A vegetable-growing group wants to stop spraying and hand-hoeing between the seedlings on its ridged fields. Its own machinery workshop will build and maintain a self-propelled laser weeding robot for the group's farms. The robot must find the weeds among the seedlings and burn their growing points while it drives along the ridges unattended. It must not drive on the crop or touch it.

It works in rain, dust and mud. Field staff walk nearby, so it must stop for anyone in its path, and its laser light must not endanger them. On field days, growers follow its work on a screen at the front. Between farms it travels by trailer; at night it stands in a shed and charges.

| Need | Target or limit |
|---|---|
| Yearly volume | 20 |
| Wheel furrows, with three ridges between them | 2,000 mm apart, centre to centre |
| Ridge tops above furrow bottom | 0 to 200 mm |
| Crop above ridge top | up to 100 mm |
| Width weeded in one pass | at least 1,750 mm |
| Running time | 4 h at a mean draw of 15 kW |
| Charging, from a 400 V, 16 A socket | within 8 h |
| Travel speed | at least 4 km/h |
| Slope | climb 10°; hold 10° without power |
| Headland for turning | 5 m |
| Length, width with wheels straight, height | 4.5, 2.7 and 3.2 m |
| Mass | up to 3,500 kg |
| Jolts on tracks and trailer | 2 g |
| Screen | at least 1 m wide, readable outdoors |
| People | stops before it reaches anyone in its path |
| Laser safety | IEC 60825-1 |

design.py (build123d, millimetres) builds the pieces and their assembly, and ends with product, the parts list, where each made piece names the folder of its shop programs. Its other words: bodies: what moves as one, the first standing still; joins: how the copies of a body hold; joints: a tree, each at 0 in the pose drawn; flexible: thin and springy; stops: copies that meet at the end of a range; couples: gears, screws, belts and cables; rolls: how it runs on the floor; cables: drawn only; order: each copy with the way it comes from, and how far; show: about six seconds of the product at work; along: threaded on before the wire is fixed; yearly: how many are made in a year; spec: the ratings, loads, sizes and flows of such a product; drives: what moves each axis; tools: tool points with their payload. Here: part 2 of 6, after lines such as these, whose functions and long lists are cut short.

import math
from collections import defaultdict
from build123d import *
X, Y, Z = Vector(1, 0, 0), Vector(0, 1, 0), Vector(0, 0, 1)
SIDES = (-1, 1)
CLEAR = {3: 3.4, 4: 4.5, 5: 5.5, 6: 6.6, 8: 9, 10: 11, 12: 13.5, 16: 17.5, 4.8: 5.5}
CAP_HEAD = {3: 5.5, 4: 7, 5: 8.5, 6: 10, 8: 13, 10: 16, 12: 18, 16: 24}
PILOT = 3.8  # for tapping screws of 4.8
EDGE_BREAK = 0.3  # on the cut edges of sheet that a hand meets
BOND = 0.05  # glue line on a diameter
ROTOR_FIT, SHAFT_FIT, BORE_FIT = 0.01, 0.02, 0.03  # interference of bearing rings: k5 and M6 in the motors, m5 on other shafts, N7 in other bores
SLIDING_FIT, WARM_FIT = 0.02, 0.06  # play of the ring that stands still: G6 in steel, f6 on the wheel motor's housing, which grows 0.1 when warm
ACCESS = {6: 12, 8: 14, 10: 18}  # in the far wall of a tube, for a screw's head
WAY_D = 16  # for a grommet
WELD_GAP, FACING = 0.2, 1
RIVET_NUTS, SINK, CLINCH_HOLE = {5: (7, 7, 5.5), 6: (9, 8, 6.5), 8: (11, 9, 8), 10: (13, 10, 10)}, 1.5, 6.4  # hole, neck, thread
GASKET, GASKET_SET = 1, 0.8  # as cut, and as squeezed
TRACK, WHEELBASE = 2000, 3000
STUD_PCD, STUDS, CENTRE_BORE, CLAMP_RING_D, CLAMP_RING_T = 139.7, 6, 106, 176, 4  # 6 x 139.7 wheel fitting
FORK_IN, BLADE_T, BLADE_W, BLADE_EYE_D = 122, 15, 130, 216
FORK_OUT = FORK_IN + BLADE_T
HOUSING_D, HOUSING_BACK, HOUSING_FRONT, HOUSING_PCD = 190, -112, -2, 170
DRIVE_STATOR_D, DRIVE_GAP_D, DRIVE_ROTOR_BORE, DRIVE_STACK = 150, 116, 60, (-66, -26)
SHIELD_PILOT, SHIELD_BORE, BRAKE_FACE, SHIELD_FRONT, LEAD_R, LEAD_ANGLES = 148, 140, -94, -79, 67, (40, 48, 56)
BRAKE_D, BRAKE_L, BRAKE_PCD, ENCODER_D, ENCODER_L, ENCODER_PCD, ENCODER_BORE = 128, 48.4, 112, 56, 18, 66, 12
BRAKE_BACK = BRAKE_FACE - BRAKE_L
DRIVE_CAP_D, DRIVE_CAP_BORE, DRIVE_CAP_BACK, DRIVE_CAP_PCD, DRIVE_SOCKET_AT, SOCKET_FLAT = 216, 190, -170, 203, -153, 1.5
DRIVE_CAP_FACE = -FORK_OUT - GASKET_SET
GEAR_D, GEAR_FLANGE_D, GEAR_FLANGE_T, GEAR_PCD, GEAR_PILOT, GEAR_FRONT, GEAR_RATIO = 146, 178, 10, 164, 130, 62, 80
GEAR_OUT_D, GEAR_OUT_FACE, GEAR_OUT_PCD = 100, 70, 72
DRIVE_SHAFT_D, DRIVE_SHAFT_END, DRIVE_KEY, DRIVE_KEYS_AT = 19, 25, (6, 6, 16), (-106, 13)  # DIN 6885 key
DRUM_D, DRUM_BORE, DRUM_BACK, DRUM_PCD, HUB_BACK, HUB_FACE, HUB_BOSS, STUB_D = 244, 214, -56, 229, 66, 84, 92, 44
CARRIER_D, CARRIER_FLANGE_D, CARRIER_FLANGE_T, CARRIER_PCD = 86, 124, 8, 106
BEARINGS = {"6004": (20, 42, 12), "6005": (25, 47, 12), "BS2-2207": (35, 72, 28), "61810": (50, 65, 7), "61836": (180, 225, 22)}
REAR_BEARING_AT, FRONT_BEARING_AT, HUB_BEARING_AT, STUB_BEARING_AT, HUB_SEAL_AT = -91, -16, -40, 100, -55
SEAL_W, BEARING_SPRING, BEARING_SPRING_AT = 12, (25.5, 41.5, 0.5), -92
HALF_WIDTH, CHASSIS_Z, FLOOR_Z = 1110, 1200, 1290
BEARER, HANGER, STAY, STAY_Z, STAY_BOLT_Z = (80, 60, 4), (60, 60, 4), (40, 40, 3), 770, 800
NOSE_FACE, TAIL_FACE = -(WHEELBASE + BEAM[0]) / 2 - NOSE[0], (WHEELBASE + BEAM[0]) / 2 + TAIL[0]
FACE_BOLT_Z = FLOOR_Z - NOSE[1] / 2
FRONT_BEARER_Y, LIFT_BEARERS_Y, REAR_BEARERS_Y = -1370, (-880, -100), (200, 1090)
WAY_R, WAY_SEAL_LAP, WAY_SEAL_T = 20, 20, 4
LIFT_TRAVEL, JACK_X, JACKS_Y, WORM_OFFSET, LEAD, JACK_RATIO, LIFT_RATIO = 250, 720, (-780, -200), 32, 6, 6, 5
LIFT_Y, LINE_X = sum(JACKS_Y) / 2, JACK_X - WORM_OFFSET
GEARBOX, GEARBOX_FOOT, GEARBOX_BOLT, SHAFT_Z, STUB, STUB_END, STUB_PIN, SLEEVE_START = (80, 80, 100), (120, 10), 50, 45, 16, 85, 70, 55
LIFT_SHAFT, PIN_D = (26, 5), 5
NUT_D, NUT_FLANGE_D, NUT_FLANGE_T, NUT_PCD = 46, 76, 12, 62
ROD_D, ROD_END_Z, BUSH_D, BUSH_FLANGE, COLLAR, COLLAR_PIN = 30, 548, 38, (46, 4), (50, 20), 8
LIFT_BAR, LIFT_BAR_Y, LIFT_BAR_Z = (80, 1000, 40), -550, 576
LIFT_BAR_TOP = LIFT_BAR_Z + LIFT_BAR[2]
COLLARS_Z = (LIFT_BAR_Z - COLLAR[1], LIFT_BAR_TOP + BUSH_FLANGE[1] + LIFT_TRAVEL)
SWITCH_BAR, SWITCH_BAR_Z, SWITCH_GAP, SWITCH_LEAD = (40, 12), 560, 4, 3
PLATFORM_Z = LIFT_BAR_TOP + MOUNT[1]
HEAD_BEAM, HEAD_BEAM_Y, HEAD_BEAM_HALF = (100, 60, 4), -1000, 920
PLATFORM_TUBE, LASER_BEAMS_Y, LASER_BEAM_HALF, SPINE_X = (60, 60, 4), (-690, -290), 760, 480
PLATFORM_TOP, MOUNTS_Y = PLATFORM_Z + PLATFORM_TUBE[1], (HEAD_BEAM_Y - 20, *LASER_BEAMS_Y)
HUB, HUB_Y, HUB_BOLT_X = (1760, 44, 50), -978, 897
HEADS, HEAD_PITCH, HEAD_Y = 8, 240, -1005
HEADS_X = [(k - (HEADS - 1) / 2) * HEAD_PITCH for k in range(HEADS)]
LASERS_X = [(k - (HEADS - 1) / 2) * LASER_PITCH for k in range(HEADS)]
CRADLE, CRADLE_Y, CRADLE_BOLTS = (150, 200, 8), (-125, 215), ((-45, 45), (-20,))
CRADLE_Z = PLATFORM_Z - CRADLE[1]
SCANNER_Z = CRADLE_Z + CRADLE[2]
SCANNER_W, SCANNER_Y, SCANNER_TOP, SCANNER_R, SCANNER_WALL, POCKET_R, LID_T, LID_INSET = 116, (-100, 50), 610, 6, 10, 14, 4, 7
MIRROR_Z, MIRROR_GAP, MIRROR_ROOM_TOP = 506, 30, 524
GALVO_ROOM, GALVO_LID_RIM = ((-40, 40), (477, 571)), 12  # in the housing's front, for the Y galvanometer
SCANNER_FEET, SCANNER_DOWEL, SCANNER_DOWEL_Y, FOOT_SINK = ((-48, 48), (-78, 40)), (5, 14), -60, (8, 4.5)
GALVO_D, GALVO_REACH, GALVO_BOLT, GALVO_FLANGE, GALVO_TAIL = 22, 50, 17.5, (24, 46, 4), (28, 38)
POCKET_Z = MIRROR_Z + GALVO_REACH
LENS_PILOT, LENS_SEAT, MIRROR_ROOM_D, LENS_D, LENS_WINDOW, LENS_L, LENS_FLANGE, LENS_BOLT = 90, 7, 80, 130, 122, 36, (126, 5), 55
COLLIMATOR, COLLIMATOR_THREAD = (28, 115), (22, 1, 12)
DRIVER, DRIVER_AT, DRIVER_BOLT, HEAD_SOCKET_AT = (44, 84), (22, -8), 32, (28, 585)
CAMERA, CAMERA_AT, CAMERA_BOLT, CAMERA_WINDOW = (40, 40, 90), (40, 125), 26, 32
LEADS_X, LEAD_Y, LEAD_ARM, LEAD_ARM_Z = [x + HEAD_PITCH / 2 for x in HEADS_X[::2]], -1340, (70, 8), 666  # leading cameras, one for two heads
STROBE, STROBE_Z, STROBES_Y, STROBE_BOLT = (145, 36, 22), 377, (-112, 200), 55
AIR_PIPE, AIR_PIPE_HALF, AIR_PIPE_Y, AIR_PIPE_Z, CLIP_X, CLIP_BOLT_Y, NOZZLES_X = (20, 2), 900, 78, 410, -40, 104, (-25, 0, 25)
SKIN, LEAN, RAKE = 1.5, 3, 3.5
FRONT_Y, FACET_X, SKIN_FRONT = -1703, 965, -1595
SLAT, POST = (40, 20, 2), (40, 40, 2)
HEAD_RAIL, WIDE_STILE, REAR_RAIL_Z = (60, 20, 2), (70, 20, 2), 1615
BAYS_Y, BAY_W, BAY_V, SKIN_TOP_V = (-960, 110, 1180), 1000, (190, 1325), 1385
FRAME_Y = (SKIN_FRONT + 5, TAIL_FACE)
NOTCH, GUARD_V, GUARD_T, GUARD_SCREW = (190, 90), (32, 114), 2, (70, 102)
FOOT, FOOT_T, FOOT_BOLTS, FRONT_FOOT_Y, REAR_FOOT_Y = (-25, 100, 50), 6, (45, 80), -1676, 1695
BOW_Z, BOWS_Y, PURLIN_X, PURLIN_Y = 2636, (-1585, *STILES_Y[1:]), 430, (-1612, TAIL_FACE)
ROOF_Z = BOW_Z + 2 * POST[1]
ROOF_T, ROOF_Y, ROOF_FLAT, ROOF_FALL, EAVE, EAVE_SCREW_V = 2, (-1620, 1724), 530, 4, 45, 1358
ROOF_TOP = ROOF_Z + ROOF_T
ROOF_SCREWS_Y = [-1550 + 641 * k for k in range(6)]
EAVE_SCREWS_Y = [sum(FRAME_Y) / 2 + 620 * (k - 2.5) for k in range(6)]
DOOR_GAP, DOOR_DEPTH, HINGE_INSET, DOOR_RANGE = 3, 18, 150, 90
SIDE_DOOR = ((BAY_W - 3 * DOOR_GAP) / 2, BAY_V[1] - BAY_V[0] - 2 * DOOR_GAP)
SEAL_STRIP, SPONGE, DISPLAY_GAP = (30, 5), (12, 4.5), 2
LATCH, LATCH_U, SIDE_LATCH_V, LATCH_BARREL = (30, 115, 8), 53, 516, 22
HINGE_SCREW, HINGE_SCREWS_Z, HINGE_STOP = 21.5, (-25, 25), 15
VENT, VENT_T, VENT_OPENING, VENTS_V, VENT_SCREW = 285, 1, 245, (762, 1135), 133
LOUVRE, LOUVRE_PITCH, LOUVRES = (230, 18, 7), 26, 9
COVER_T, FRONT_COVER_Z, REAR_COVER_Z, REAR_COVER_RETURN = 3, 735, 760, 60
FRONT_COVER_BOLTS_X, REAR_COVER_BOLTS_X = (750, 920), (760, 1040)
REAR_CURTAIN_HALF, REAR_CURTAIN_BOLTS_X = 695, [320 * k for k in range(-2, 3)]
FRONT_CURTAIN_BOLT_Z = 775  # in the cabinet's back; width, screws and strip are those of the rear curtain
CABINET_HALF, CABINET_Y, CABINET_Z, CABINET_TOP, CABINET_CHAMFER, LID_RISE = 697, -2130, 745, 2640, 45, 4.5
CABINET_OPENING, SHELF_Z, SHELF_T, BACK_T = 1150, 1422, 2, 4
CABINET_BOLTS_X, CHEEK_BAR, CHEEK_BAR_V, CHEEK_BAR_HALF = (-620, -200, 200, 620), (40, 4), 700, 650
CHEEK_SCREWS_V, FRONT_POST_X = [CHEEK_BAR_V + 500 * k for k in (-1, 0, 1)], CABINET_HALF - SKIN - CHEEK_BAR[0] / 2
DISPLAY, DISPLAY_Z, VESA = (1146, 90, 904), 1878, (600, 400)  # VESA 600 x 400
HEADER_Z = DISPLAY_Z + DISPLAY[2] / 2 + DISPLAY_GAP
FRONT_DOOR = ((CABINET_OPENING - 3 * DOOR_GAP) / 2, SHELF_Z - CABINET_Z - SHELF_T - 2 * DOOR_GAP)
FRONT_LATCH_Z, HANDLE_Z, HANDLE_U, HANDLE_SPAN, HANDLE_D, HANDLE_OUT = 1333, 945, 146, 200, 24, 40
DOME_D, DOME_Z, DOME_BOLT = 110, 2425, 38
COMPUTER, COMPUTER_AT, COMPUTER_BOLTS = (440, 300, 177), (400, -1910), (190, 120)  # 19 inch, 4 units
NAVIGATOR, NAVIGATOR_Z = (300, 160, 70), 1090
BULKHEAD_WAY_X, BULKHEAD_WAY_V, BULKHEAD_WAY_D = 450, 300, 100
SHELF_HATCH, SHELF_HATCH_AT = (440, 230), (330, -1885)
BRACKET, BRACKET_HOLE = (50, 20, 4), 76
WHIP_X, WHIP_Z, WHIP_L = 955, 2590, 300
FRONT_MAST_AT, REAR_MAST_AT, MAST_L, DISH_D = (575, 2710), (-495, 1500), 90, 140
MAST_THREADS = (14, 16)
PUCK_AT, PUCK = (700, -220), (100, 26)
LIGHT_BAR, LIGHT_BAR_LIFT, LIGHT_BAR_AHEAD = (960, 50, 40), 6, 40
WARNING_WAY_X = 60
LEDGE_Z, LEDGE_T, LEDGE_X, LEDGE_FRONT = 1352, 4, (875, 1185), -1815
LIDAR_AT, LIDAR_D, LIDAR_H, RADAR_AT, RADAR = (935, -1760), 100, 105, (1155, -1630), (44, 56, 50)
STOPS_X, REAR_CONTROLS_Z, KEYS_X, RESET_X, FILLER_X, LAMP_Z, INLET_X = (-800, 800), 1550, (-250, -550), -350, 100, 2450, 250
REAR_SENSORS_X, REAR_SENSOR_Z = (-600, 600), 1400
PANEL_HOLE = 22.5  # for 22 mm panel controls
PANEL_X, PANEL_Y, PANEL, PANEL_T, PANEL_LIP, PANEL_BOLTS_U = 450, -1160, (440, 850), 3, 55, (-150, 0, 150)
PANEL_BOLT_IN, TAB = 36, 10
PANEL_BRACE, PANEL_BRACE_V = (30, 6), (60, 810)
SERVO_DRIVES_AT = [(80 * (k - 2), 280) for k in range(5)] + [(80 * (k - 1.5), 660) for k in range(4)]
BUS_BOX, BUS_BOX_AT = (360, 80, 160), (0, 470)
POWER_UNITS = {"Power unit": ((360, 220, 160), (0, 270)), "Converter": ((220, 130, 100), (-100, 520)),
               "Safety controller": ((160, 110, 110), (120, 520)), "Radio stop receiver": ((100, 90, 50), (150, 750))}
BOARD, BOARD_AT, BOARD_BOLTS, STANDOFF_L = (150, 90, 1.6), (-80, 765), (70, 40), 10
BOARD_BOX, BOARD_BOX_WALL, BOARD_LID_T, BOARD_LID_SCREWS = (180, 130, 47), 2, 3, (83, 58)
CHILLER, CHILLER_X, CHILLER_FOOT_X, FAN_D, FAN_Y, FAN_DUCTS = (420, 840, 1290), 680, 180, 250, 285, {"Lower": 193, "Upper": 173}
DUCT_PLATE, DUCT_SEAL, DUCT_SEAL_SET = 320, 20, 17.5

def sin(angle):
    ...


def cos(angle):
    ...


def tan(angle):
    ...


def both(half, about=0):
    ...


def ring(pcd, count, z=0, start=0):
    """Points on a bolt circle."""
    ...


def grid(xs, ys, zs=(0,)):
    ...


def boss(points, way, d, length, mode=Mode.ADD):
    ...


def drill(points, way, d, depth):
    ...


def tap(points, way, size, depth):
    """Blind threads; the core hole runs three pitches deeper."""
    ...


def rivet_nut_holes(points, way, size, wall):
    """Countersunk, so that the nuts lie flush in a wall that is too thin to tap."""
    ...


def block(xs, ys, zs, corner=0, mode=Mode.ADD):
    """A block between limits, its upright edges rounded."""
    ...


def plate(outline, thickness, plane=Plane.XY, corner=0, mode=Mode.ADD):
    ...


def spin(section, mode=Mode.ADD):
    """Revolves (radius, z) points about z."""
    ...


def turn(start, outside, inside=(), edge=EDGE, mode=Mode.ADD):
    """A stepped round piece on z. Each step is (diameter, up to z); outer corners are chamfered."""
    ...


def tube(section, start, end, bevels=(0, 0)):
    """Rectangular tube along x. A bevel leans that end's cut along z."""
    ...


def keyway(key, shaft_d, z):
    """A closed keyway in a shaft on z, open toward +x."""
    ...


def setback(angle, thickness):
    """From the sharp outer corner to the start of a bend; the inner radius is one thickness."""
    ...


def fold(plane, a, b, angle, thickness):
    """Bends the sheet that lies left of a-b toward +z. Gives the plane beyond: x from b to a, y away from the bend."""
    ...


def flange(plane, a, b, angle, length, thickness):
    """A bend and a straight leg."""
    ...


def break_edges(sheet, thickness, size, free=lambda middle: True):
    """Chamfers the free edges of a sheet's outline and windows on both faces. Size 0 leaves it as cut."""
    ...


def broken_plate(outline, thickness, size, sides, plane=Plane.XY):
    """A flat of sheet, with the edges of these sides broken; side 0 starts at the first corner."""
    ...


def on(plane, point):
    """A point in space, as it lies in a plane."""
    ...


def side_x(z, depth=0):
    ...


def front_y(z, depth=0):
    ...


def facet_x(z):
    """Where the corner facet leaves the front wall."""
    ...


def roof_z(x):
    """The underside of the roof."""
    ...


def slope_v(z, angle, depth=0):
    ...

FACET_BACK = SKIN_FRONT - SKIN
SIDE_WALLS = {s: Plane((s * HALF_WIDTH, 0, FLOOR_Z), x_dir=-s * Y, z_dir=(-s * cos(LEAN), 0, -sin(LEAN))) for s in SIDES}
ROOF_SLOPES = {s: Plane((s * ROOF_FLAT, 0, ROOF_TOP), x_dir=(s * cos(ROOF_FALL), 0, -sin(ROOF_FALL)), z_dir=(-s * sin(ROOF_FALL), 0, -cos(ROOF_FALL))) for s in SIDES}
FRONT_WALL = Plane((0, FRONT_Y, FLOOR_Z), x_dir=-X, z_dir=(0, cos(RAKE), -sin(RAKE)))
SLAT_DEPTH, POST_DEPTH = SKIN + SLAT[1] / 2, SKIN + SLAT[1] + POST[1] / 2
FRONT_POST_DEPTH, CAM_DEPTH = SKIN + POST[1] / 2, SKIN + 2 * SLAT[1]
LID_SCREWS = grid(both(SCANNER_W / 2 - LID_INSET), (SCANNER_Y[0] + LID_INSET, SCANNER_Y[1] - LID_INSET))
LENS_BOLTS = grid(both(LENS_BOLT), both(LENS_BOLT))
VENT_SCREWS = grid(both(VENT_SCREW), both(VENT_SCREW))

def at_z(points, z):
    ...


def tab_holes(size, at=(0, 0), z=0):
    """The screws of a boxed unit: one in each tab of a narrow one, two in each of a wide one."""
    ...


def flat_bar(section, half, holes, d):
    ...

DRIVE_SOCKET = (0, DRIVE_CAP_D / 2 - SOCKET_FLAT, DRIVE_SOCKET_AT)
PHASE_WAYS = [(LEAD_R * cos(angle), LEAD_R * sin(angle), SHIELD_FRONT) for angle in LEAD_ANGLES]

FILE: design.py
def make_drive_housing():
    _, seat, width = BEARINGS["6005"]
    with BuildPart() as housing:
        turn(HOUSING_BACK, [(HOUSING_D, HUB_BEARING_AT), (BEARINGS["61836"][0] - WARM_FIT, HOUSING_FRONT), (GEAR_PILOT - 0.04, HOUSING_FRONT + 4)],
             [(DRIVE_STATOR_D + BOND, DRIVE_STACK[1]), (DRIVE_STATOR_D - 6, FRONT_BEARING_AT), (seat - ROTOR_FIT, FRONT_BEARING_AT + width), (seat - 7, HOUSING_FRONT + 4)])
        tap(ring(HOUSING_PCD, 6, HOUSING_BACK), Z, 10, 22)
        tap(ring(GEAR_PCD, 8, HOUSING_FRONT), -Z, 6, 12)
    return housing.part


def make_drive_shield():
    """The rear bearing floats in it, on a disc spring."""
    seat = BEARINGS["6004"][1]
    with BuildPart() as shield:
        turn(-FORK_IN - 4, [(SHIELD_PILOT, -FORK_IN), (HOUSING_D, HOUSING_BACK), (DRIVE_STATOR_D, SHIELD_FRONT)],
             [(SHIELD_BORE, BRAKE_FACE), (DRIVE_SHAFT_D + 4, BEARING_SPRING_AT), (seat + SLIDING_FIT, SHIELD_FRONT)])
        drill(ring(HOUSING_PCD, 6, HOUSING_BACK), -Z, CLEAR[10], HOUSING_BACK + FORK_IN)
        drill(ring(BRAKE_PCD, 3, SHIELD_FRONT, 30), -Z, 6, SHIELD_FRONT - BRAKE_FACE)
        drill(PHASE_WAYS, -Z, CLEAR[5], SHIELD_FRONT - BRAKE_FACE)
    return shield.part


def make_drive_shaft():
    rear, front = BEARINGS["6004"][0], BEARINGS["6005"][0]
    with BuildPart() as shaft:
        turn(BRAKE_BACK - ENCODER_L + 3, [(ENCODER_BORE - SLIDING_FIT, BRAKE_BACK + 2), (DRIVE_SHAFT_D - 0.02, BRAKE_FACE), (rear + ROTOR_FIT, SHIELD_FRONT), (rear + 6, DRIVE_STACK[0]),
                                          (DRIVE_ROTOR_BORE - BOND, DRIVE_STACK[1]), (DRIVE_ROTOR_BORE + 8, DRIVE_STACK[1] + 5), (front + 6, FRONT_BEARING_AT),
                                          (front + ROTOR_FIT, HOUSING_FRONT), (DRIVE_SHAFT_D - 0.02, DRIVE_SHAFT_END)])
        for z in DRIVE_KEYS_AT:
            keyway(DRIVE_KEY, DRIVE_SHAFT_D, z)
    return shaft.part


def make_drive_cap():
    with BuildPart() as cap:
        turn(DRIVE_CAP_BACK, [(DRIVE_CAP_D, DRIVE_CAP_FACE)], [(0, DRIVE_CAP_BACK + 5), (DRIVE_CAP_BORE, DRIVE_CAP_FACE)])
        drill(ring(DRIVE_CAP_PCD, 6, DRIVE_CAP_BACK), Z, CLEAR[5], DRIVE_CAP_FACE - DRIVE_CAP_BACK)
        split(bisect_by=Plane(DRIVE_SOCKET, z_dir=-Y))  # a flat for the socket's O-ring
        drill([DRIVE_SOCKET], -Y, 20, 20)
    return cap.part


def make_cap_gasket():
    with BuildPart() as gasket:
        boss([(0, 0, 0)], Z, DRIVE_CAP_D, GASKET)
        drill([(0, 0, 0)], Z, DRIVE_CAP_BORE, GASKET)
        drill(ring(DRIVE_CAP_PCD, 6), Z, CLEAR[5], GASKET)
    return gasket.part


def make_hub_drum():
    _, seat, width = BEARINGS["61836"]
    with BuildPart() as drum:
        turn(DRUM_BACK, [(DRUM_D, GEAR_OUT_FACE)], [(seat - BORE_FIT, HUB_BEARING_AT + width), (DRUM_BORE, GEAR_OUT_FACE)], 1)
        tap(ring(DRUM_PCD, 8, GEAR_OUT_FACE, 22.5), -Z, 6, 15)
    return drum.part


HUB_BOLT_SEAT, DRUM_BOLT_SEAT = HUB_BOSS - 11, HUB_FACE - 7


def make_hub_disc():
    stub, _, width = BEARINGS["BS2-2207"]
    with BuildPart() as disc:
        turn(HUB_BACK, [(DRUM_BORE - 0.05, GEAR_OUT_FACE), (DRUM_D, HUB_FACE), (CENTRE_BORE - 0.3, HUB_BOSS), (STUB_D, STUB_BEARING_AT), (stub + SHAFT_FIT, STUB_BEARING_AT + width)],
             [(GEAR_OUT_D + 0.05, GEAR_OUT_FACE), (0, STUB_BEARING_AT + width)])
        drill(ring(GEAR_OUT_PCD, 6, HUB_BOSS), -Z, CLEAR[10], HUB_BOSS - GEAR_OUT_FACE)
        drill(ring(GEAR_OUT_PCD, 6, HUB_BOSS), -Z, 18, HUB_BOSS - HUB_BOLT_SEAT)
        drill(ring(DRUM_PCD, 8, HUB_FACE, 22.5), -Z, CLEAR[6], HUB_FACE - GEAR_OUT_FACE)
        drill(ring(DRUM_PCD, 8, HUB_FACE, 22.5), -Z, 11, HUB_FACE - DRUM_BOLT_SEAT)
        drill(ring(STUD_PCD, STUDS, HUB_FACE), -Z, 12, HUB_FACE - HUB_BACK)
    return disc.part


def make_bearing_carrier():
    """The outer ring floats in it, so that it draws off by hand for a change of tyre."""
    _, seat, width = BEARINGS["BS2-2207"]
    top = FORK_OUT + CARRIER_FLANGE_T
    with BuildPart() as carrier:
        turn(STUB_BEARING_AT - 2, [(CARRIER_D, FORK_OUT), (CARRIER_FLANGE_D, top)], [(seat + 0.03, STUB_BEARING_AT + width + 2), (seat - 10, FORK_OUT), (0, top)], 1)
        drill(ring(CARRIER_PCD, 4, top, 45), -Z, CLEAR[8], CARRIER_FLANGE_T)
    return carrier.part


def make_wheel_clamp_ring():
    with BuildPart() as piece:
        boss([(0, 0, 0)], Z, CLAMP_RING_D, CLAMP_RING_T)
        drill([(0, 0, 0)], Z, CENTRE_BORE + 1, CLAMP_RING_T)
        drill(ring(STUD_PCD, STUDS), Z, CLEAR[12], CLAMP_RING_T)
    return piece.part


# ---------------------------------------------------------------- lift and platform

def lift_shaft(span):
    d, wall = LIFT_SHAFT
    ends = both(span / 2 - SLEEVE_START)
    turn(ends[0], [(d, ends[1])], [(d - 2 * wall, ends[1])], 0)
    for z, way in zip(ends, (Z, -Z)):
        drill([(0, 0, z)], way, STUB + 0.1, STUB_END - SLEEVE_START + 3)
    drill(grid((d / 2,), (0,), both(span / 2 - STUB_PIN)), -X, PIN_D, d)


def make_cross_shaft():
    with BuildPart() as shaft:
        lift_shaft(LINE_X)
    return shaft.part


def make_line_shaft():
    with BuildPart() as shaft:
        lift_shaft(LIFT_Y - JACKS_Y[0])
    return shaft.part


ROD_TOP = FLOOR_Z - BEARER[2]


def make_guide_rod():
    with BuildPart() as rod:
        boss([(0, 0, ROD_END_Z)], Z, ROD_D, ROD_TOP - ROD_END_Z)
        tap([(0, 0, ROD_TOP)], -Z, 12, 24)
        drill(grid((0,), (ROD_D / 2,), [z + COLLAR[1] / 2 for z in COLLARS_Z]), -Y, COLLAR_PIN, ROD_D)
    return rod.part


def make_stop_collar():
    d, length = COLLAR
    with BuildPart() as collar:
        turn(0, [(d, length)], [(ROD_D + 0.06, length)])
        drill([(0, d / 2, length / 2)], -Y, COLLAR_PIN, d)
    return collar.part


def make_lift_bar():
    width, length, height = LIFT_BAR
    with BuildPart() as bar:
        block(both(width / 2), both(length / 2), (0, height))
        drill(grid((0,), [y - LIFT_BAR_Y for y in LIFT_BEARERS_Y]), Z, BUSH_D, height)
        drill(grid((0,), [y - LIFT_BAR_Y for y in JACKS_Y]), Z, NUT_D + 0.5, height)
        tap([(u, y - LIFT_BAR_Y + v, height) for y in JACKS_Y for u, v, _ in ring(NUT_PCD, 4, start=45)], -Z, 6, 15)
        tap(grid((0,), [y - LIFT_BAR_Y for y in MOUNTS_Y], (height,)), -Z, 10, 22)
    return bar.part


SWITCHES_Z = (LIFT_BAR_Z + SWITCH_LEAD, LIFT_BAR_TOP + LIFT_TRAVEL - SWITCH_LEAD)  # the lift bar's edges reach them just before the collars


def make_switch_bar():
    with BuildPart() as bar:
        block(both(SWITCH_BAR[0] / 2), (SWITCH_BAR_Z, FLOOR_Z - BEARER[1]), (0, SWITCH_BAR[1]))
        drill(grid((0,), SWITCHES_Z), Z, 12, SWITCH_BAR[1])
    return bar.part


HEAD_BOLTS = [(x + u, HEAD_Y + v, 0) for x in HEADS_X for u, v, _ in grid(*CRADLE_BOLTS)]


def make_head_beam():
    top = HEAD_BEAM[1] / 2
    with BuildPart() as beam:
        tube(HEAD_BEAM, *both(HEAD_BEAM_HALF))
        for d, depth in ((CLEAR[6], HEAD_BEAM[1]), (ACCESS[6], HEAD_BEAM[2])):
            drill([(x, y - HEAD_BEAM_Y, top) for x, y, _ in HEAD_BOLTS], -Z, d, depth)
        for d, depth in ((CLEAR[10], HEAD_BEAM[1]), (ACCESS[10], HEAD_BEAM[2])):
            drill(grid(both(JACK_X), (MOUNTS_Y[0] - HEAD_BEAM_Y,), (top,)), -Z, d, depth)
        rivet_nut_holes(grid(both(HUB_BOLT_X), (HUB_Y - HEAD_BEAM_Y,), (top,)), -Z, 5, HEAD_BEAM[2])
    return beam.part


def make_laser_beam():
    top = PLATFORM_TUBE[1] / 2
    with BuildPart() as beam:
        tube(PLATFORM_TUBE, *both(LASER_BEAM_HALF))
        for d, depth in ((CLEAR[10], PLATFORM_TUBE[1]), (ACCESS[10], PLATFORM_TUBE[2])):
            drill(grid(both(JACK_X), (0,), (top,)), -Z, d, depth)
        rivet_nut_holes(grid(LASERS_X, (0,), (top,)), -Z, 8, PLATFORM_TUBE[2])
    return beam.part


def make_front_spine():
    with BuildPart() as spine:
        tube(PLATFORM_TUBE, HEAD_BEAM_Y + HEAD_BEAM[0] / 2, LASER_BEAMS_Y[0] - PLATFORM_TUBE[0] / 2)
    return spine.part


def make_rear_spine():
    with BuildPart() as spine:
        tube(PLATFORM_TUBE, LASER_BEAMS_Y[0] + PLATFORM_TUBE[0] / 2, LASER_BEAMS_Y[1] - PLATFORM_TUBE[0] / 2)
    return spine.part


# ---------------------------------------------------------------- laser head

CAMERA_BOLTS = grid((CAMERA_AT[0],), both(CAMERA_BOLT, CAMERA_AT[1]))
DRIVER_BOLTS = grid((DRIVER_AT[0],), both(DRIVER_BOLT, DRIVER_AT[1]))
SCANNER_DOWELS = grid(SCANNER_FEET[0], (SCANNER_DOWEL_Y,), (SCANNER_Z,))
GALVO_LID, GALVO_LID_SCREWS = ([(low - rim, high + rim) for low, high in GALVO_ROOM] for rim in (GALVO_LID_RIM, GALVO_LID_RIM / 2))
SCANNER_FRONT = Plane((0, SCANNER_Y[0], 0), x_dir=X, z_dir=-Y)


def make_head_cradle():
    width, height, wall = CRADLE
    with BuildPart() as cradle:
        with BuildSketch(Plane.XZ.offset(-CRADLE_Y[1])):
            with Locations((0, CRADLE_Z + height / 2)):
                RectangleRounded(width, height, wall + 1)
                RectangleRounded(width - 2 * wall, height - 2 * wall, 1, mode=Mode.SUBTRACT)
        extrude(amount=CRADLE_Y[1] - CRADLE_Y[0])
        drill([(0, 0, CRADLE_Z)], Z, LENS_PILOT + 0.5, wall)
        drill([(*CAMERA_AT, CRADLE_Z)], Z, CAMERA_WINDOW, wall)
        drill(at_z(LENS_BOLTS, CRADLE_Z), Z, 5, wall)
        drill(grid(*SCANNER_FEET, (CRADLE_Z,)), Z, CLEAR[4], wall)
        drill(grid(*SCANNER_FEET, (CRADLE_Z,)), Z, *FOOT_SINK)
        drill(SCANNER_DOWELS, -Z, SCANNER_DOWEL[0] + 0.02, wall)
        drill(at_z(CAMERA_BOLTS, CRADLE_Z), Z, CLEAR[4], wall)
        drill(grid(both(STROBE_BOLT), STROBES_Y, (CRADLE_Z,)) + [(CLIP_X, CLIP_BOLT_Y, CRADLE_Z)], Z, 5, wall)
        drill(grid(*CRADLE_BOLTS, (PLATFORM_Z,)), -Z, 6, wall)
    return cradle.part


def make_scanner_housing():
    front, back = SCANNER_Y
    thread, pitch, length = COLLIMATOR_THREAD
    with BuildPart() as housing:
        block(both(SCANNER_W / 2), SCANNER_Y, (SCANNER_Z, SCANNER_TOP), SCANNER_R)
        block(both(SCANNER_W / 2 - SCANNER_WALL), (front + SCANNER_WALL, back - SCANNER_WALL), (POCKET_Z, SCANNER_TOP), POCKET_R, Mode.SUBTRACT)
        (left, right), (low, high) = GALVO_ROOM
        plate([(left, low), (right, low), (right, high), (left, high)], -GALVO_REACH - front, SCANNER_FRONT.offset(front + GALVO_REACH), POCKET_R, Mode.SUBTRACT)
        drill([(0, 0, SCANNER_Z)], Z, LENS_PILOT + 0.05, LENS_SEAT)
        drill([(0, 0, SCANNER_Z)], Z, MIRROR_ROOM_D, MIRROR_ROOM_TOP - SCANNER_Z)
        drill([(-MIRROR_GAP, 0, POCKET_Z)], -Z, GALVO_D + 0.05, POCKET_Z - MIRROR_ROOM_TOP + 4)
        drill([(0, -GALVO_REACH, MIRROR_Z)], Y, GALVO_D + 0.05, 20)
        drill([(-MIRROR_GAP, back, MIRROR_Z)], -Y, thread, length + 1)
        drill([(-MIRROR_GAP, back, MIRROR_Z)], -Y, thread - pitch, back - 10)
        drill([(HEAD_SOCKET_AT[0], back, HEAD_SOCKET_AT[1])], -Y, 16, SCANNER_WALL + 1)
        tap(grid((-MIRROR_GAP,), both(GALVO_BOLT), (POCKET_Z,)) + at_z(DRIVER_BOLTS, POCKET_Z), -Z, 3, 7)
        tap(grid(both(GALVO_BOLT), (-GALVO_REACH,), (MIRROR_Z,)), Y, 3, 7)
        tap([SCANNER_FRONT.from_local_coords(p) for p in grid(*GALVO_LID_SCREWS)], Y, 4, 9)
        tap(at_z(LID_SCREWS, SCANNER_TOP), -Z, 4, 9)
        tap(grid(*SCANNER_FEET, (SCANNER_Z,)), Z, 4, 10)
        drill(SCANNER_DOWELS, Z, SCANNER_DOWEL[0], SCANNER_DOWEL[1] / 2 + 2)
    return housing.part


def make_scanner_lid():
    with BuildPart() as lid:
        block(both(SCANNER_W / 2), SCANNER_Y, (0, LID_T), SCANNER_R)
        drill(LID_SCREWS, Z, CLEAR[4], LID_T)
    return lid.part


def make_scanner_gasket():
    front, back = SCANNER_Y
    with BuildPart() as gasket:
        block(both(SCANNER_W / 2), SCANNER_Y, (0, GASKET), SCANNER_R)
        block(both(SCANNER_W / 2 - SCANNER_WALL), (front + SCANNER_WALL, back - SCANNER_WALL), (0, GASKET), POCKET_R, Mode.SUBTRACT)
        drill(LID_SCREWS, Z, CLEAR[4], GASKET)
    return gasket.part


def make_galvo_lid():
    with BuildPart() as lid:
        block(*GALVO_LID, (0, LID_T), SCANNER_R)
        drill(grid(*GALVO_LID_SCREWS), Z, CLEAR[4], LID_T)
    return lid.part


def make_galvo_gasket():
    with BuildPart() as gasket:
        block(*GALVO_LID, (0, GASKET), SCANNER_R)
        block(*GALVO_ROOM, (0, GASKET), POCKET_R, Mode.SUBTRACT)
        drill(grid(*GALVO_LID_SCREWS), Z, CLEAR[4], GASKET)
    return gasket.part


def make_camera_arm():
    width, thickness = LEAD_ARM
    with BuildPart() as arm:
        block(both(width / 2), (LEAD_Y - 40, HEAD_BEAM_Y - HEAD_BEAM[0] / 2), (0, thickness))
        fillet(arm.edges().filter_by(Axis.Z).group_by(Axis.Y)[0], 20)
        drill([(0, LEAD_Y, 0)], Z, CAMERA_WINDOW, thickness)
        drill(grid((0,), both(CAMERA_BOLT, LEAD_Y)), Z, CLEAR[4], thickness)
    return arm.part


def make_air_pipe():
    d, wall = AIR_PIPE
    with BuildPart() as pipe:
        boss([(-AIR_PIPE_HALF, 0, 0)], X, d, 2 * AIR_PIPE_HALF)
        drill([(-AIR_PIPE_HALF, 0, 0)], X, d - 2 * wall, 2 * AIR_PIPE_HALF)
        drill([(x + step, -d / 2, 0) for x in HEADS_X for step in NOZZLES_X], Y, 2, d / 2)
    return pipe.part


# ---------------------------------------------------------------- body frame

POST_V = [slope_v(z, LEAN, POST_DEPTH) for z in (FLOOR_Z + FOOT_T, BOW_Z)]
FRONT_POST_V = [slope_v(z, RAKE, FRONT_POST_DEPTH) for z in (FLOOR_Z + FOOT_T, BOW_Z)]
BOW_HALF = side_x(BOW_Z + POST[1] / 2, SKIN + SLAT[1])
FRAME_HALF = (FRAME_Y[1] - FRAME_Y[0]) / 2
UPRIGHT_Y = CABINET_Y + DISPLAY[1] + SLAT[1] / 2
UPRIGHT_Z = (SHELF_Z + SHELF_T, CABINET_TOP - SKIN + (UPRIGHT_Y - CABINET_Y) * tan(LID_RISE))


def make_sill():
    with BuildPart() as sill:
        tube(SLAT, *both(FRAME_HALF))
    return sill.part


def make_head_rail():
    with BuildPart() as rail:
        tube(HEAD_RAIL, *both(FRAME_HALF))
        drill(grid([y - sum(FRAME_Y) / 2 for y in EAVE_SCREWS_Y], (EAVE_SCREW_V - BAY_V[1] - HEAD_RAIL[0] / 2,), (-HEAD_RAIL[1] / 2,)), Z, PILOT, HEAD_RAIL[2])
    return rail.part


def hinge_screws_v(size, foot=0):
    """The heights of the screws in a door's two hinges."""
    return [foot + v + step for v in (HINGE_INSET, size[1] - HINGE_INSET) for step in HINGE_SCREWS_Z]


def make_stile(section):
    rows = sorted(set(both((section[0] - SLAT[0]) / 2)))
    with BuildPart() as stile:
        tube(section, *BAY_V)
        drill(grid(hinge_screws_v(SIDE_DOOR, SIDE_DOOR_V), rows, (-section[1] / 2,)), Z, PILOT, section[2])
    return stile.part


def make_rear_rail():
    with BuildPart() as rail:
        tube(POST, *both(side_x(REAR_RAIL_Z, SKIN + SLAT[1] + POST[1])), (LEAN, -LEAN))
    return rail.part


def make_mullion():
    with BuildPart() as mullion:
        tube(SLAT, BAY_V[0] - SLAT[0], SKIN_TOP_V - 10)
    return mullion.part


def make_side_post():
    with BuildPart() as post:
        tube(POST, *POST_V, (LEAN, LEAN))
    return post.part


def make_front_post():
    with BuildPart() as post:
        tube(POST, *FRONT_POST_V, (RAKE, RAKE))
        for d, depth in ((CLEAR[6], POST[1]), (ACCESS[6], POST[2])):
            drill(grid(CHEEK_SCREWS_V, (0,), (POST[1] / 2,)), -Z, d, depth)
    return post.part


def make_post_foot():
    with BuildPart() as foot:
        block(FOOT[:2], both(FOOT[2] / 2), (0, FOOT_T), 3)
        drill(grid(FOOT_BOLTS, (0,)), Z, CLEAR[8], FOOT_T)
        drill([(0, 0, 0)], Z, 10, FOOT_T)  # drains the post
    return foot.part


def make_roof_bow():
    with BuildPart() as bow:
        tube(POST, *both(BOW_HALF), (LEAN, -LEAN))
    return bow.part


def make_purlin():
    with BuildPart() as purlin:
        tube(POST, *PURLIN_Y)
        drill(grid(ROOF_SCREWS_Y, (0,), (POST[1] / 2,)), -Z, PILOT, POST[2])
    return purlin.part


# ---------------------------------------------------------------- body skin; the show face lies on z = 0

GUARD_SCREWS = grid(both(GUARD_SCREW[0]), (GUARD_SCREW[1],))
WHIP_WAY_Z, LEDGE_WAY_Z = WHIP_Z - 60, LEDGE_Z + 30
LIGHT_BARS_Y = (ROOF_SCREWS_Y[0] - LIGHT_BAR_AHEAD, ROOF_SCREWS_Y[-1] + LIGHT_BAR_AHEAD)
REAR_DISH_WAY, FRONT_DISH_WAY = (-360, REAR_MAST_AT[1]), (FRONT_MAST_AT[0] - 35, -1728)
LIGHT_WAYS_Y = (LIGHT_BARS_Y[0] + 50, LIGHT_BARS_Y[1] - 50)
ROOF_WAYS = [(*REAR_DISH_WAY, 0), *grid((0,), LIGHT_WAYS_Y), (WARNING_WAY_X, LIGHT_WAYS_Y[0], 0)]
LID_WAY = (FRONT_DISH_WAY[0], (FRONT_DISH_WAY[1] - CABINET_Y) / cos(LID_RISE), 0)
FRONT_WALL_WAYS = [(s * x, slope_v(z, RAKE), 0) for s in SIDES for x, z in ((WHIP_X, WHIP_WAY_Z), (LIDAR_AT[0], LEDGE_WAY_Z))]
BULKHEAD_WAYS, SHELF_HATCHES = grid(both(BULKHEAD_WAY_X), (BULKHEAD_WAY_V,)), grid(both(SHELF_HATCH_AT[0]), SHELF_HATCH_AT[1:])


def make_side_skin(edge=EDGE_BREAK):
    with BuildPart() as skin:
        block((SKIN_FRONT, TAIL_FACE), (0, SKIN_TOP_V), (0, SKIN))
        for y in BAYS_Y:
            block(both(BAY_W / 2, y), BAY_V, (0, SKIN), mode=Mode.SUBTRACT)
            drill(grid(both((BAY_W + SLAT[0]) / 2, y), hinge_screws_v(SIDE_DOOR, SIDE_DOOR_V)), Z, CLEAR[4.8], SKIN)
        for y in both(WHEELBASE / 2):
            block(both(NOTCH[0] / 2, y), (0, NOTCH[1]), (0, SKIN), mode=Mode.SUBTRACT)
            drill([(y + u, v, 0) for u, v, _ in GUARD_SCREWS], Z, PILOT, SKIN)
        drill(grid(EAVE_SCREWS_Y, (EAVE_SCREW_V,)), Z, CLEAR[4.8], SKIN)
        break_edges(skin, SKIN, edge, lambda middle: middle.X < TAIL_FACE - SKIN and middle.Y < EAVE_SCREW_V)  # rear wall and eave cover the others
    return skin.part


def make_leg_guard():
    with BuildPart() as guard:
        block(both(NOTCH[0] / 2), GUARD_V, (0, GUARD_T), 3)
        drill(GUARD_SCREWS, Z, CLEAR[4.8], GUARD_T)
    return guard.part


def make_front_wall(edge=EDGE_BREAK):
    def spot(x, y, z):
        return FRONT_WALL.to_local_coords(Vector(x, y, z))

    def flat(x, z):
        return on(FRONT_WALL, (x, front_y(z), z))

    top = roof_z(side_x(ROOF_Z)) - 2
    low, high = spot(-facet_x(FLOOR_Z), FRONT_Y, FLOOR_Z), spot(-facet_x(top), front_y(top), top)
    rim = [spot(-side_x(z), FACET_BACK, z) for z in (FLOOR_Z + 1, top - 3)]
    along = (high - low).normalized()
    across, reach = along.cross(Z), rim[0] - low
    angle = math.degrees(math.atan2(reach.Z, reach.dot(across)))
    low, high = (p - across * setback(angle, SKIN) for p in (low + along, high))
    half = [(low.X, low.Y), (high.X, high.Y), flat(-ROOF_FLAT, ROOF_Z - 0.5)]
    with BuildPart() as wall:
        broken_plate(half + [(-u, v) for u, v in half[::-1]], SKIN, edge, [5])
        for s in SIDES:  # the corner facets taper upward
            a, b = [(s * u, v) for u, v in half[:2]][::s]
            facet = fold(Plane.XY, a, b, angle, SKIN)
            broken_plate([(0, 0), (math.dist(a, b), 0), *[on(facet, (s * p.X, p.Y, p.Z)) for p in rim][::s]], SKIN, edge, [2, 2 - s], facet)
        drill(grid(both(FRONT_POST_X), CHEEK_SCREWS_V), Z, CLEAR[6], SKIN)
        drill(BULKHEAD_WAYS, Z, BULKHEAD_WAY_D, SKIN)
        drill(FRONT_WALL_WAYS, Z, WAY_D, SKIN)
    return wall.part

REAR_CONTROLS = {"Stop button": grid(STOPS_X, (REAR_CONTROLS_Z,)), "Key switch": grid(KEYS_X, (REAR_CONTROLS_Z,)), "Reset button": [(RESET_X, REAR_CONTROLS_Z, 0)],
                 "Emission lamp": [(0, LAMP_Z, 0)], "Rear sensor": grid(REAR_SENSORS_X, (REAR_SENSOR_Z,)), "Filler coupling": [(FILLER_X, REAR_CONTROLS_Z, 0)]}
INLET_HOLE = 50


def make_rear_wall(edge=EDGE_BREAK):
    eave = roof_z(side_x(ROOF_Z)) - 3
    half = [(HALF_WIDTH, FLOOR_Z), (side_x(eave), eave), (ROOF_FLAT, ROOF_Z - 0.5)]
    with BuildPart() as wall:
        plate(half + [(-x, z) for x, z in half[::-1]], SKIN)
        break_edges(wall, SKIN, edge, lambda middle: middle.Y < eave)  # the roof covers the others
        drill([p for places in REAR_CONTROLS.values() for p in places], Z, PANEL_HOLE, SKIN)
        drill([(INLET_X, REAR_CONTROLS_Z, 0)], Z, INLET_HOLE + 0.5, SKIN)
    return wall.part


def make_roof_centre(edge=EDGE_BREAK):
    with BuildPart() as roof:
        block(both(ROOF_FLAT), ROOF_Y, (0, ROOF_T))
        break_edges(roof, ROOF_T, edge, lambda middle: abs(middle.X) < ROOF_FLAT - ROOF_T)  # the ridges are welded
        drill(grid(both(PURLIN_X), ROOF_SCREWS_Y), Z, CLEAR[4.8], ROOF_T)
        drill([(*REAR_MAST_AT, 0)], Z, CLEAR[12], ROOF_T)
        drill(ROOF_WAYS, Z, WAY_D, ROOF_T)
    return roof.part


def make_roof_side(s, edge=EDGE_BREAK):
    """The fall, with x outward from the ridge, and the eave that laps over the wall."""
    slope, wall, steep = ROOF_SLOPES[s], SIDE_WALLS[s], 90 - LEAN - ROOF_FALL
    run = (side_x(ROOF_TOP, -ROOF_T) - ROOF_FLAT) / (cos(ROOF_FALL) - sin(ROOF_FALL) * tan(LEAN)) - setback(steep, ROOF_T)
    ends = sorted(-s * y for y in ROOF_Y)
    with BuildPart() as roof:
        block((WELD_GAP, run), ends, (0, ROOF_T))
        eave = flange(Plane.XY, (run, ends[0]), (run, ends[1]), steep, EAVE, ROOF_T)
        break_edges(roof, ROOF_T, edge, lambda middle: middle.X > ROOF_T)  # the ridge is welded
        drill([slope.to_local_coords(wall.from_local_coords((-s * y, EAVE_SCREW_V))) for y in EAVE_SCREWS_Y], -eave.z_dir, CLEAR[4.8], ROOF_T)
        if s > 0:
            drill([(*on(slope, (*PUCK_AT, roof_z(PUCK_AT[0]) + ROOF_T)), 0)], Z, CLEAR[12], ROOF_T)
    return roof.part


def door_pan(size, hand, latch_v):
    """A pan with four lips. It hangs at hand * x and latches at the other edge."""
    back, nick = setback(90, SKIN), 1
    x, low, high = size[0] / 2 - back, back, size[1] - back
    corners = [(-x + nick, low), (x - nick, low), (x, low + nick), (x, high - nick), (x - nick, high), (-x + nick, high), (-x, high - nick), (-x, low + nick)]
    plate(corners, SKIN)
    for a, b in zip(corners[::2], corners[1::2]):
        flange(Plane.XY, a, b, 90, DOOR_DEPTH - back, SKIN)
    drill([(hand * (LATCH_U - (size[0] + DOOR_GAP) / 2), latch_v, 0)], Z, LATCH_BARREL + 0.3, SKIN)
    drill(grid((hand * ((size[0] + DOOR_GAP) / 2 - HINGE_SCREW),), hinge_screws_v(size)), Z, PILOT, SKIN)


SIDE_DOOR_V, FRONT_DOOR_Z = BAY_V[0] + DOOR_GAP, CABINET_Z + SHELF_T + DOOR_GAP
HANDLE_FEET_U = both(HANDLE_SPAN / 2, HANDLE_U)


def make_plain_door(hand):
    with BuildPart() as door:
        door_pan(SIDE_DOOR, hand, SIDE_LATCH_V - SIDE_DOOR_V)
    return door.part


def make_vented_door(hand):
    with BuildPart() as door:
        door_pan(SIDE_DOOR, hand, SIDE_LATCH_V - SIDE_DOOR_V)
        for v in VENTS_V:
            block(both(VENT_OPENING / 2), both(VENT_OPENING / 2, v - SIDE_DOOR_V), (0, SKIN), 5, Mode.SUBTRACT)
            drill([(x, y + v - SIDE_DOOR_V, 0) for x, y, _ in VENT_SCREWS], Z, PILOT, SKIN)
    return door.part


def make_cabinet_door(hand):
    with BuildPart() as door:
        door_pan(FRONT_DOOR, hand, FRONT_LATCH_Z - FRONT_DOOR_Z)
        drill([(hand * (u - (FRONT_DOOR[0] + DOOR_GAP) / 2), HANDLE_Z - FRONT_DOOR_Z, 0) for u in HANDLE_FEET_U], Z, CLEAR[6], SKIN)
    return door.part


LOUVRES_Y = [(k - (LOUVRES - 1) / 2) * LOUVRE_PITCH for k in range(LOUVRES)]


def hood(y, z, mode):
    """A louvre's hood, standing on the height z: open at its lower edge, falling to the other three."""
    length, width, height = LOUVRE
    with BuildPart(mode=Mode.PRIVATE) as wedge:
        plate([(y - width / 2, z - VENT_T), (y + width / 2, z - VENT_T), (y + width / 2, z), (y - width / 2, z + height)], length, Plane.YZ.offset(-length / 2))
        for s in SIDES:
            split(bisect_by=Plane((s * length / 2, 0, z), z_dir=(-s, 0, -1)))
    add(wedge.part, mode=mode)


def make_vent():
    with BuildPart() as vent:
        block(both(VENT / 2), both(VENT / 2), (0, VENT_T))
        chamfer(vent.edges().group_by(Axis.Z)[-1], EDGE_BREAK)
        for y in LOUVRES_Y:
            hood(y, VENT_T, Mode.ADD)
            hood(y, 0, Mode.SUBTRACT)
        chamfer(vent.edges().group_by(Axis.Z)[-1], EDGE_BREAK)  # the lips of the hoods
        drill(VENT_SCREWS, Z, CLEAR[4.8], VENT_T)
    return vent.part


def make_seal(length):
    with BuildPart() as seal:
        block(both(SEAL_STRIP[0] / 2), (2 * DOOR_GAP, length - 2 * DOOR_GAP), (0, SEAL_STRIP[1]), 2)
    return seal.part


COVER_TOP = FLOOR_Z - 1


def cover_bolts(xs):
    """Two on the rail, and one at the foot of the stay."""
    return grid(xs, (FACE_BOLT_Z,)) + [(xs[-1], STAY_BOLT_Z, 0)]


def make_front_cover(hand, edge=EDGE_BREAK):
    across, back = HALF_WIDTH - FACET_X, FACET_BACK - (NOSE_FACE - COVER_T)
    angle = round(math.degrees(math.atan2(back, across)))
    x = FACET_X - setback(angle, COVER_T)
    with BuildPart() as cover:
        block((CABINET_HALF + 1, x), (FRONT_COVER_Z, COVER_TOP), (0, COVER_T))
        flange(Plane.XY, (x, FRONT_COVER_Z), (x, COVER_TOP), angle, round(across / cos(angle)), COVER_T)
        break_edges(cover, COVER_T, edge)
        drill(cover_bolts(FRONT_COVER_BOLTS_X), Z, CLEAR[6], COVER_T)
        if hand < 0:
            mirror(about=Plane.YZ, mode=Mode.REPLACE)
    return cover.part


def make_rear_cover(hand, edge=EDGE_BREAK):
    x = HALF_WIDTH - setback(90, COVER_T)
    with BuildPart() as cover:
        block((REAR_CURTAIN_HALF + 3, x), (REAR_COVER_Z, COVER_TOP), (0, COVER_T))
        flange(Plane.XY, (x, REAR_COVER_Z), (x, COVER_TOP), 90, REAR_COVER_RETURN, COVER_T)
        break_edges(cover, COVER_T, edge)
        drill(cover_bolts(REAR_COVER_BOLTS_X), Z, CLEAR[6], COVER_T)
        if hand < 0:
            mirror(about=Plane.YZ, mode=Mode.REPLACE)
    return cover.part


def make_aerial_bracket():
    width, leg, thickness = BRACKET
    back = -setback(90 + RAKE, thickness)
    with BuildPart() as bracket:
        with BuildSketch():
            with Locations((0, -BRACKET_HOLE)):
                Circle(width / 2)
                Rectangle(width, BRACKET_HOLE + back, align=(Align.CENTER, Align.MIN))
        extrude(amount=thickness)
        flange(Plane.XY, (width / 2, back), (-width / 2, back), 90 + RAKE, leg, thickness)
        drill([(0, -BRACKET_HOLE, 0)], Z, CLEAR[12], thickness)
    return bracket.part


LIDAR_BOLTS, RADAR_BOLTS = grid(both(30), (0,)), grid((0,), both(18))


def make_sensor_ledge(edge=EDGE_BREAK):
    inner, outer = LEDGE_X
    wall = front_y(LEDGE_Z)
    with BuildPart() as ledge:
        broken_plate([(inner, wall), (inner, LEDGE_FRONT), (LIDAR_AT[0] + 60, LEDGE_FRONT), (outer, RADAR_AT[1] - 40), (outer, FACET_BACK),
                      (side_x(LEDGE_Z), FACET_BACK), (facet_x(LEDGE_Z), wall)], LEDGE_T, edge, range(5))  # the last two sides are welded
        drill([(at[0] + x, at[1] + y, 0) for at, bolts in ((LIDAR_AT, LIDAR_BOLTS), (RADAR_AT, RADAR_BOLTS)) for x, y, _ in bolts], Z, CLEAR[5], LEDGE_T)
    return ledge.part


def make_dish_mast():
    top = MAST_L + MAST_THREADS[1]
    with BuildPart() as mast:  # M12 foot, M16 for the dish
        turn(-MAST_THREADS[0], [(12, 0), (48, 6), (24, MAST_L), (16, top)])
    return mast.part


# ---------------------------------------------------------------- front cabinet

def lid_z(y):
    return CABINET_TOP - SKIN + (y - CABINET_Y) * tan(LID_RISE)


def cabinet_plan(inset, back):
    """The cabinet seen from above, so far inside its skin."""
    x, y, corner = CABINET_HALF - inset, CABINET_Y + inset, CABINET_CHAMFER - inset * (1 - tan(22.5))
    half = [(x - corner, y), (x, y + corner), (x, back)]
    return half + [(-x, y) for x, y in half[::-1]]


def make_cheek(hand, edge=EDGE_BREAK):
    """Its top and front edges are welded; the others are broken."""
    back, step = setback(45, SKIN), FLOOR_Z - 10
    front, chamfer_l = CABINET_Y + CABINET_CHAMFER + back, CABINET_CHAMFER * math.sqrt(2) - back - 0.75 * SKIN
    top, height = lid_z(CABINET_Y + CABINET_CHAMFER) - WELD_GAP, lid_z(CABINET_Y) - CABINET_Z
    against_wall = [(front_y(z, -WELD_GAP), z) for z in (step, lid_z(front_y(CABINET_TOP)))]
    with BuildPart() as cheek:
        broken_plate([(front, CABINET_Z), (NOSE_FACE, CABINET_Z), (NOSE_FACE, step), *against_wall, (front, top)], SKIN, edge, range(4))
        facet = fold(Plane.XY, (front, top), (front, CABINET_Z), 45, SKIN)
        broken_plate([(0, 0), (top - CABINET_Z, 0), (height, chamfer_l), (0, chamfer_l)], SKIN, edge, [3], facet)
        if hand < 0:
            mirror(about=Plane.YZ, mode=Mode.REPLACE)
    return cheek.part


def make_cheek_bar():
    with BuildPart() as bar:
        block(both(CHEEK_BAR_HALF), both(CHEEK_BAR[0] / 2), (0, CHEEK_BAR[1]))
        rivet_nut_holes(grid([v - CHEEK_BAR_V for v in CHEEK_SCREWS_V], (0,), (CHEEK_BAR[1],)), -Z, 6, CHEEK_BAR[1])
    return bar.part


def make_cabinet_lid():
    back = front_y(lid_z(front_y(CABINET_TOP))) - 0.5
    with BuildPart() as lid:
        plate([(x, (y - CABINET_Y) / cos(LID_RISE)) for x, y in cabinet_plan(0, back)], SKIN)
        drill([LID_WAY], Z, WAY_D, SKIN)
    return lid.part


def make_cabinet_face(edge=EDGE_BREAK):
    with BuildPart() as face:
        block(both(CABINET_HALF - CABINET_CHAMFER), (CABINET_Z, lid_z(CABINET_Y)), (0, SKIN))
        block(both(CABINET_OPENING / 2), (CABINET_Z, HEADER_Z), (0, SKIN), mode=Mode.SUBTRACT)
        break_edges(face, SKIN, edge, lambda middle: abs(middle.X) < CABINET_HALF - CABINET_CHAMFER - SKIN and middle.Y < DOME_Z)  # its sides are welded, the lid covers its top
        drill(grid(both((CABINET_OPENING + SLAT[0]) / 2), hinge_screws_v(FRONT_DOOR, FRONT_DOOR_Z)), Z, CLEAR[4.8], SKIN)
        drill([(0, DOME_Z, 0)], Z, 20, SKIN)
        drill(grid(both(DOME_BOLT), (DOME_Z,)), Z, CLEAR[5], SKIN)
    return face.part


COMPUTER_SCREWS = [(s * COMPUTER_AT[0] + x, COMPUTER_AT[1] + y, 0) for s in SIDES for x, y, _ in grid(*map(both, COMPUTER_BOLTS))]


def make_cabinet_floor():
    with BuildPart() as floor:
        plate(cabinet_plan(SKIN + WELD_GAP, NOSE_FACE - BACK_T), SHELF_T)
        drill(COMPUTER_SCREWS, Z, CLEAR[6], SHELF_T)
        block(both(VENT_OPENING / 2), both(VENT_OPENING / 2, COMPUTER_AT[1]), (0, SHELF_T), 5, Mode.SUBTRACT)  # air for the display
        drill([(x, COMPUTER_AT[1] + y, 0) for x, y, _ in VENT_SCREWS], Z, PILOT, SHELF_T)
    return floor.part


def make_cabinet_shelf():
    """From the doors an arm reaches the display's plugs and screws through its two hatches."""
    with BuildPart() as shelf:
        plate(cabinet_plan(SKIN + WELD_GAP, NOSE_FACE - BACK_T), SHELF_T)
        for x, y, _ in SHELF_HATCHES:
            block(both(SHELF_HATCH[0] / 2, x), both(SHELF_HATCH[1] / 2, y), (0, SHELF_T), WAY_R, Mode.SUBTRACT)
    return shelf.part


def make_cabinet_back():
    with BuildPart() as back:
        block(both(CABINET_HALF - SKIN), (CABINET_Z, FLOOR_Z - 2), (0, BACK_T))
        drill(grid(CABINET_BOLTS_X, (FACE_BOLT_Z,)), Z, CLEAR[10], BACK_T)
        drill(tab_holes(NAVIGATOR, (0, NAVIGATOR_Z)), Z, 5, BACK_T)
        rivet_nut_holes(grid(REAR_CURTAIN_BOLTS_X, (FRONT_CURTAIN_BOLT_Z,)), Z, 6, BACK_T)
    return back.part


def make_shelf_rail():  # carries the display from cheek to cheek
    with BuildPart() as rail:
        tube(POST, *both(CABINET_HALF - SKIN))
    return rail.part


def make_cabinet_mullion():
    with BuildPart() as mullion:
        tube(SLAT, CABINET_Z + SHELF_T, SHELF_Z)
    return mullion.part


def make_cabinet_jamb():
    with BuildPart() as jamb:
        tube(SLAT, CABINET_Z + SHELF_T, SHELF_Z)
        drill(grid(hinge_screws_v(FRONT_DOOR, FRONT_DOOR_Z), (0,), (-SLAT[1] / 2,)), Z, PILOT, SLAT[2])
    return jamb.part


def make_display_upright():
    with BuildPart() as upright:
        tube(SLAT, *UPRIGHT_Z, (0, LID_RISE))
        for d, depth in ((CLEAR[8], SLAT[1]), (ACCESS[8], SLAT[2])):
            drill(grid(both(VESA[1] / 2, DISPLAY_Z), (0,), (SLAT[1] / 2,)), -Z, d, depth)
    return upright.part


# ---------------------------------------------------------------- electrical panels

BOARD_HOLES, BOARD_LID_HOLES = grid((-BOARD_BOLTS[0], 0, BOARD_BOLTS[0]), both(BOARD_BOLTS[1])), grid(*map(both, BOARD_LID_SCREWS))
DRIVE_PANEL_UNITS = [*(("Servo drive", at) for at in SERVO_DRIVES_AT), ("Bus box", BUS_BOX_AT)]
PANEL_BRACE_X = PANEL_X - PANEL_BOLT_IN


def upright_panel():
    back, nick = setback(90, PANEL_T), 6
    x, top = PANEL[0] / 2 - back, PANEL[1]
    plate([(-x + nick, back), (x - nick, back), (x, back + nick), (x, top), (-x, top), (-x, back + nick)], PANEL_T)
    for a, b in (((-x + nick, back), (x - nick, back)), ((x, back + nick), (x, top)), ((-x, top), (-x, back + nick))):
        flange(Plane.XY, a, b, 90, PANEL_LIP, PANEL_T)
    drill(grid(PANEL_BOLTS_U, (0,), (PANEL_BOLT_IN,)), Y, CLEAR[8], PANEL_T)
    drill(grid((-PANEL[0] / 2,), PANEL_BRACE_V, (PANEL_BOLT_IN,)), X, CLEAR[6], PANEL[0])


def make_drive_panel():
    with BuildPart() as panel:
        upright_panel()
        drill([p for name, at in DRIVE_PANEL_UNITS for p in tab_holes(UNIT_SIZES[name], at)], Z, CLINCH_HOLE, PANEL_T)
    return panel.part


def make_power_panel():
    with BuildPart() as panel:
        upright_panel()
        drill([p for size, at in POWER_UNITS.values() for p in tab_holes(size, at)], Z, CLINCH_HOLE, PANEL_T)
        drill([(BOARD_AT[0] + x, BOARD_AT[1] + y, 0) for x, y, _ in BOARD_HOLES], Z, 3, PANEL_T)
    return panel.part


def make_panel_brace():
    """Ties the top of one panel to the foot of the other."""
    half = math.hypot(PANEL_BRACE_X, (PANEL_BRACE_V[1] - PANEL_BRACE_V[0]) / 2)
    with BuildPart() as brace:
        flat_bar(PANEL_BRACE, round(half + PANEL_BRACE[0] / 2), both(half), 6)
    return brace.part


def make_duct_plate():
    with BuildPart() as piece:
        block(both(DUCT_PLATE / 2), both(DUCT_PLATE / 2), (0, SKIN), 3)
        drill([(0, 0, 0)], Z, FAN_D + 0.5, SKIN)
    return piece.part


def make_interlock_board():
    with BuildPart() as board:
        block(both(BOARD[0] / 2), both(BOARD[1] / 2), (0, BOARD[2]))
        drill(BOARD_HOLES, Z, 3.2, BOARD[2])
    return board.part


# ---------------------------------------------------------------- standard parts

def hexagon(across, zs, mode=Mode.ADD):
    with BuildSketch(Plane.XY.offset(zs[0])) as plan:
        RegularPolygon(across / 2, 6, major_radius=False)
    extrude(plan.sketch, zs[1] - zs[0], mode=mode)


def make_cap_screw(d, length):
    with BuildPart() as screw:
        turn(-length, [(d, 0), (CAP_HEAD[d], d)], edge=0)
        hexagon(round(0.8 * d), (0.45 * d, d), Mode.SUBTRACT)
    return screw.part


def make_button_screw(d, length):
    head, height = 1.75 * d, 0.55 * d
    with BuildPart() as screw:
        spin([(0, -length), (d / 2, -length), (d / 2, 0), (head / 2, 0), (head / 2, 0.3 * height), (0.4 * d, height), (0, height)])
        hexagon(0.6 * d, (0.35 * height, height), Mode.SUBTRACT)
    return screw.part


def make_tapping_screw(d, length):
    head, height = 1.9 * d, 0.8 * d
    with BuildPart() as screw:
        spin([(0, -length), (0.1 * d, -length), (d / 2, 0.8 * d - length), (d / 2, 0), (head / 2, 0), (head / 2, 0.55 * height), (0.64 * d, height), (0, height)])
        hexagon(0.6 * d, (0.45 * height, height), Mode.SUBTRACT)
    return screw.part


def make_nut(d, across, height):
    with BuildPart() as nut:
        hexagon(across, (0, height))
        drill([(0, 0, 0)], Z, d, height)
    return nut.part


def make_rivet_nut(size):  # the collar that folds out behind the wall is left off
    hole, neck, thread = RIVET_NUTS[size]
    with BuildPart() as nut:
        spin([(size / 2, -neck - thread), (hole / 2, -neck - thread), (hole / 2, -SINK), (hole / 2 + SINK, 0), (CLEAR[size] / 2, 0), (CLEAR[size] / 2, -neck), (size / 2, -neck)])
    return nut.part


def make_clinch_nut():
    with BuildPart() as nut:
        turn(-0.9, [(CLINCH_HOLE, 0), (8.7, 2)], [(5, 2)], edge=0)
    return nut.part


STUD_FOOT, LUG_T, LUG_END = 1, 2, (21, 0, 3.4)


def make_earth_stud():
    with BuildPart() as stud:
        turn(0, [(9, STUD_FOOT), (8, 16)], edge=0)
    return stud.part


def make_earth_nut():
    with BuildPart() as nut:
        hexagon(13, (0, 6.8))
        spin([(0, 6.8), (6.1, 6.8), (5.2, 9.2), (0, 9.2)])
        drill([(0, 0, 0)], Z, 8, 9.2)
    return nut.part


def make_earth_lug():
    with BuildPart() as lug:
        block((-6, 14), both(6), (0, LUG_T), 4)
        boss([LUG_END], -X, 6.6, 9)
        drill([(0, 0, 0)], Z, 8.4, LUG_T)
    return lug.part


def make_mast_washer():
    with BuildPart() as washer:
        turn(0, [(24, 2.5)], [(13, 2.5)], edge=0)
    return washer.part
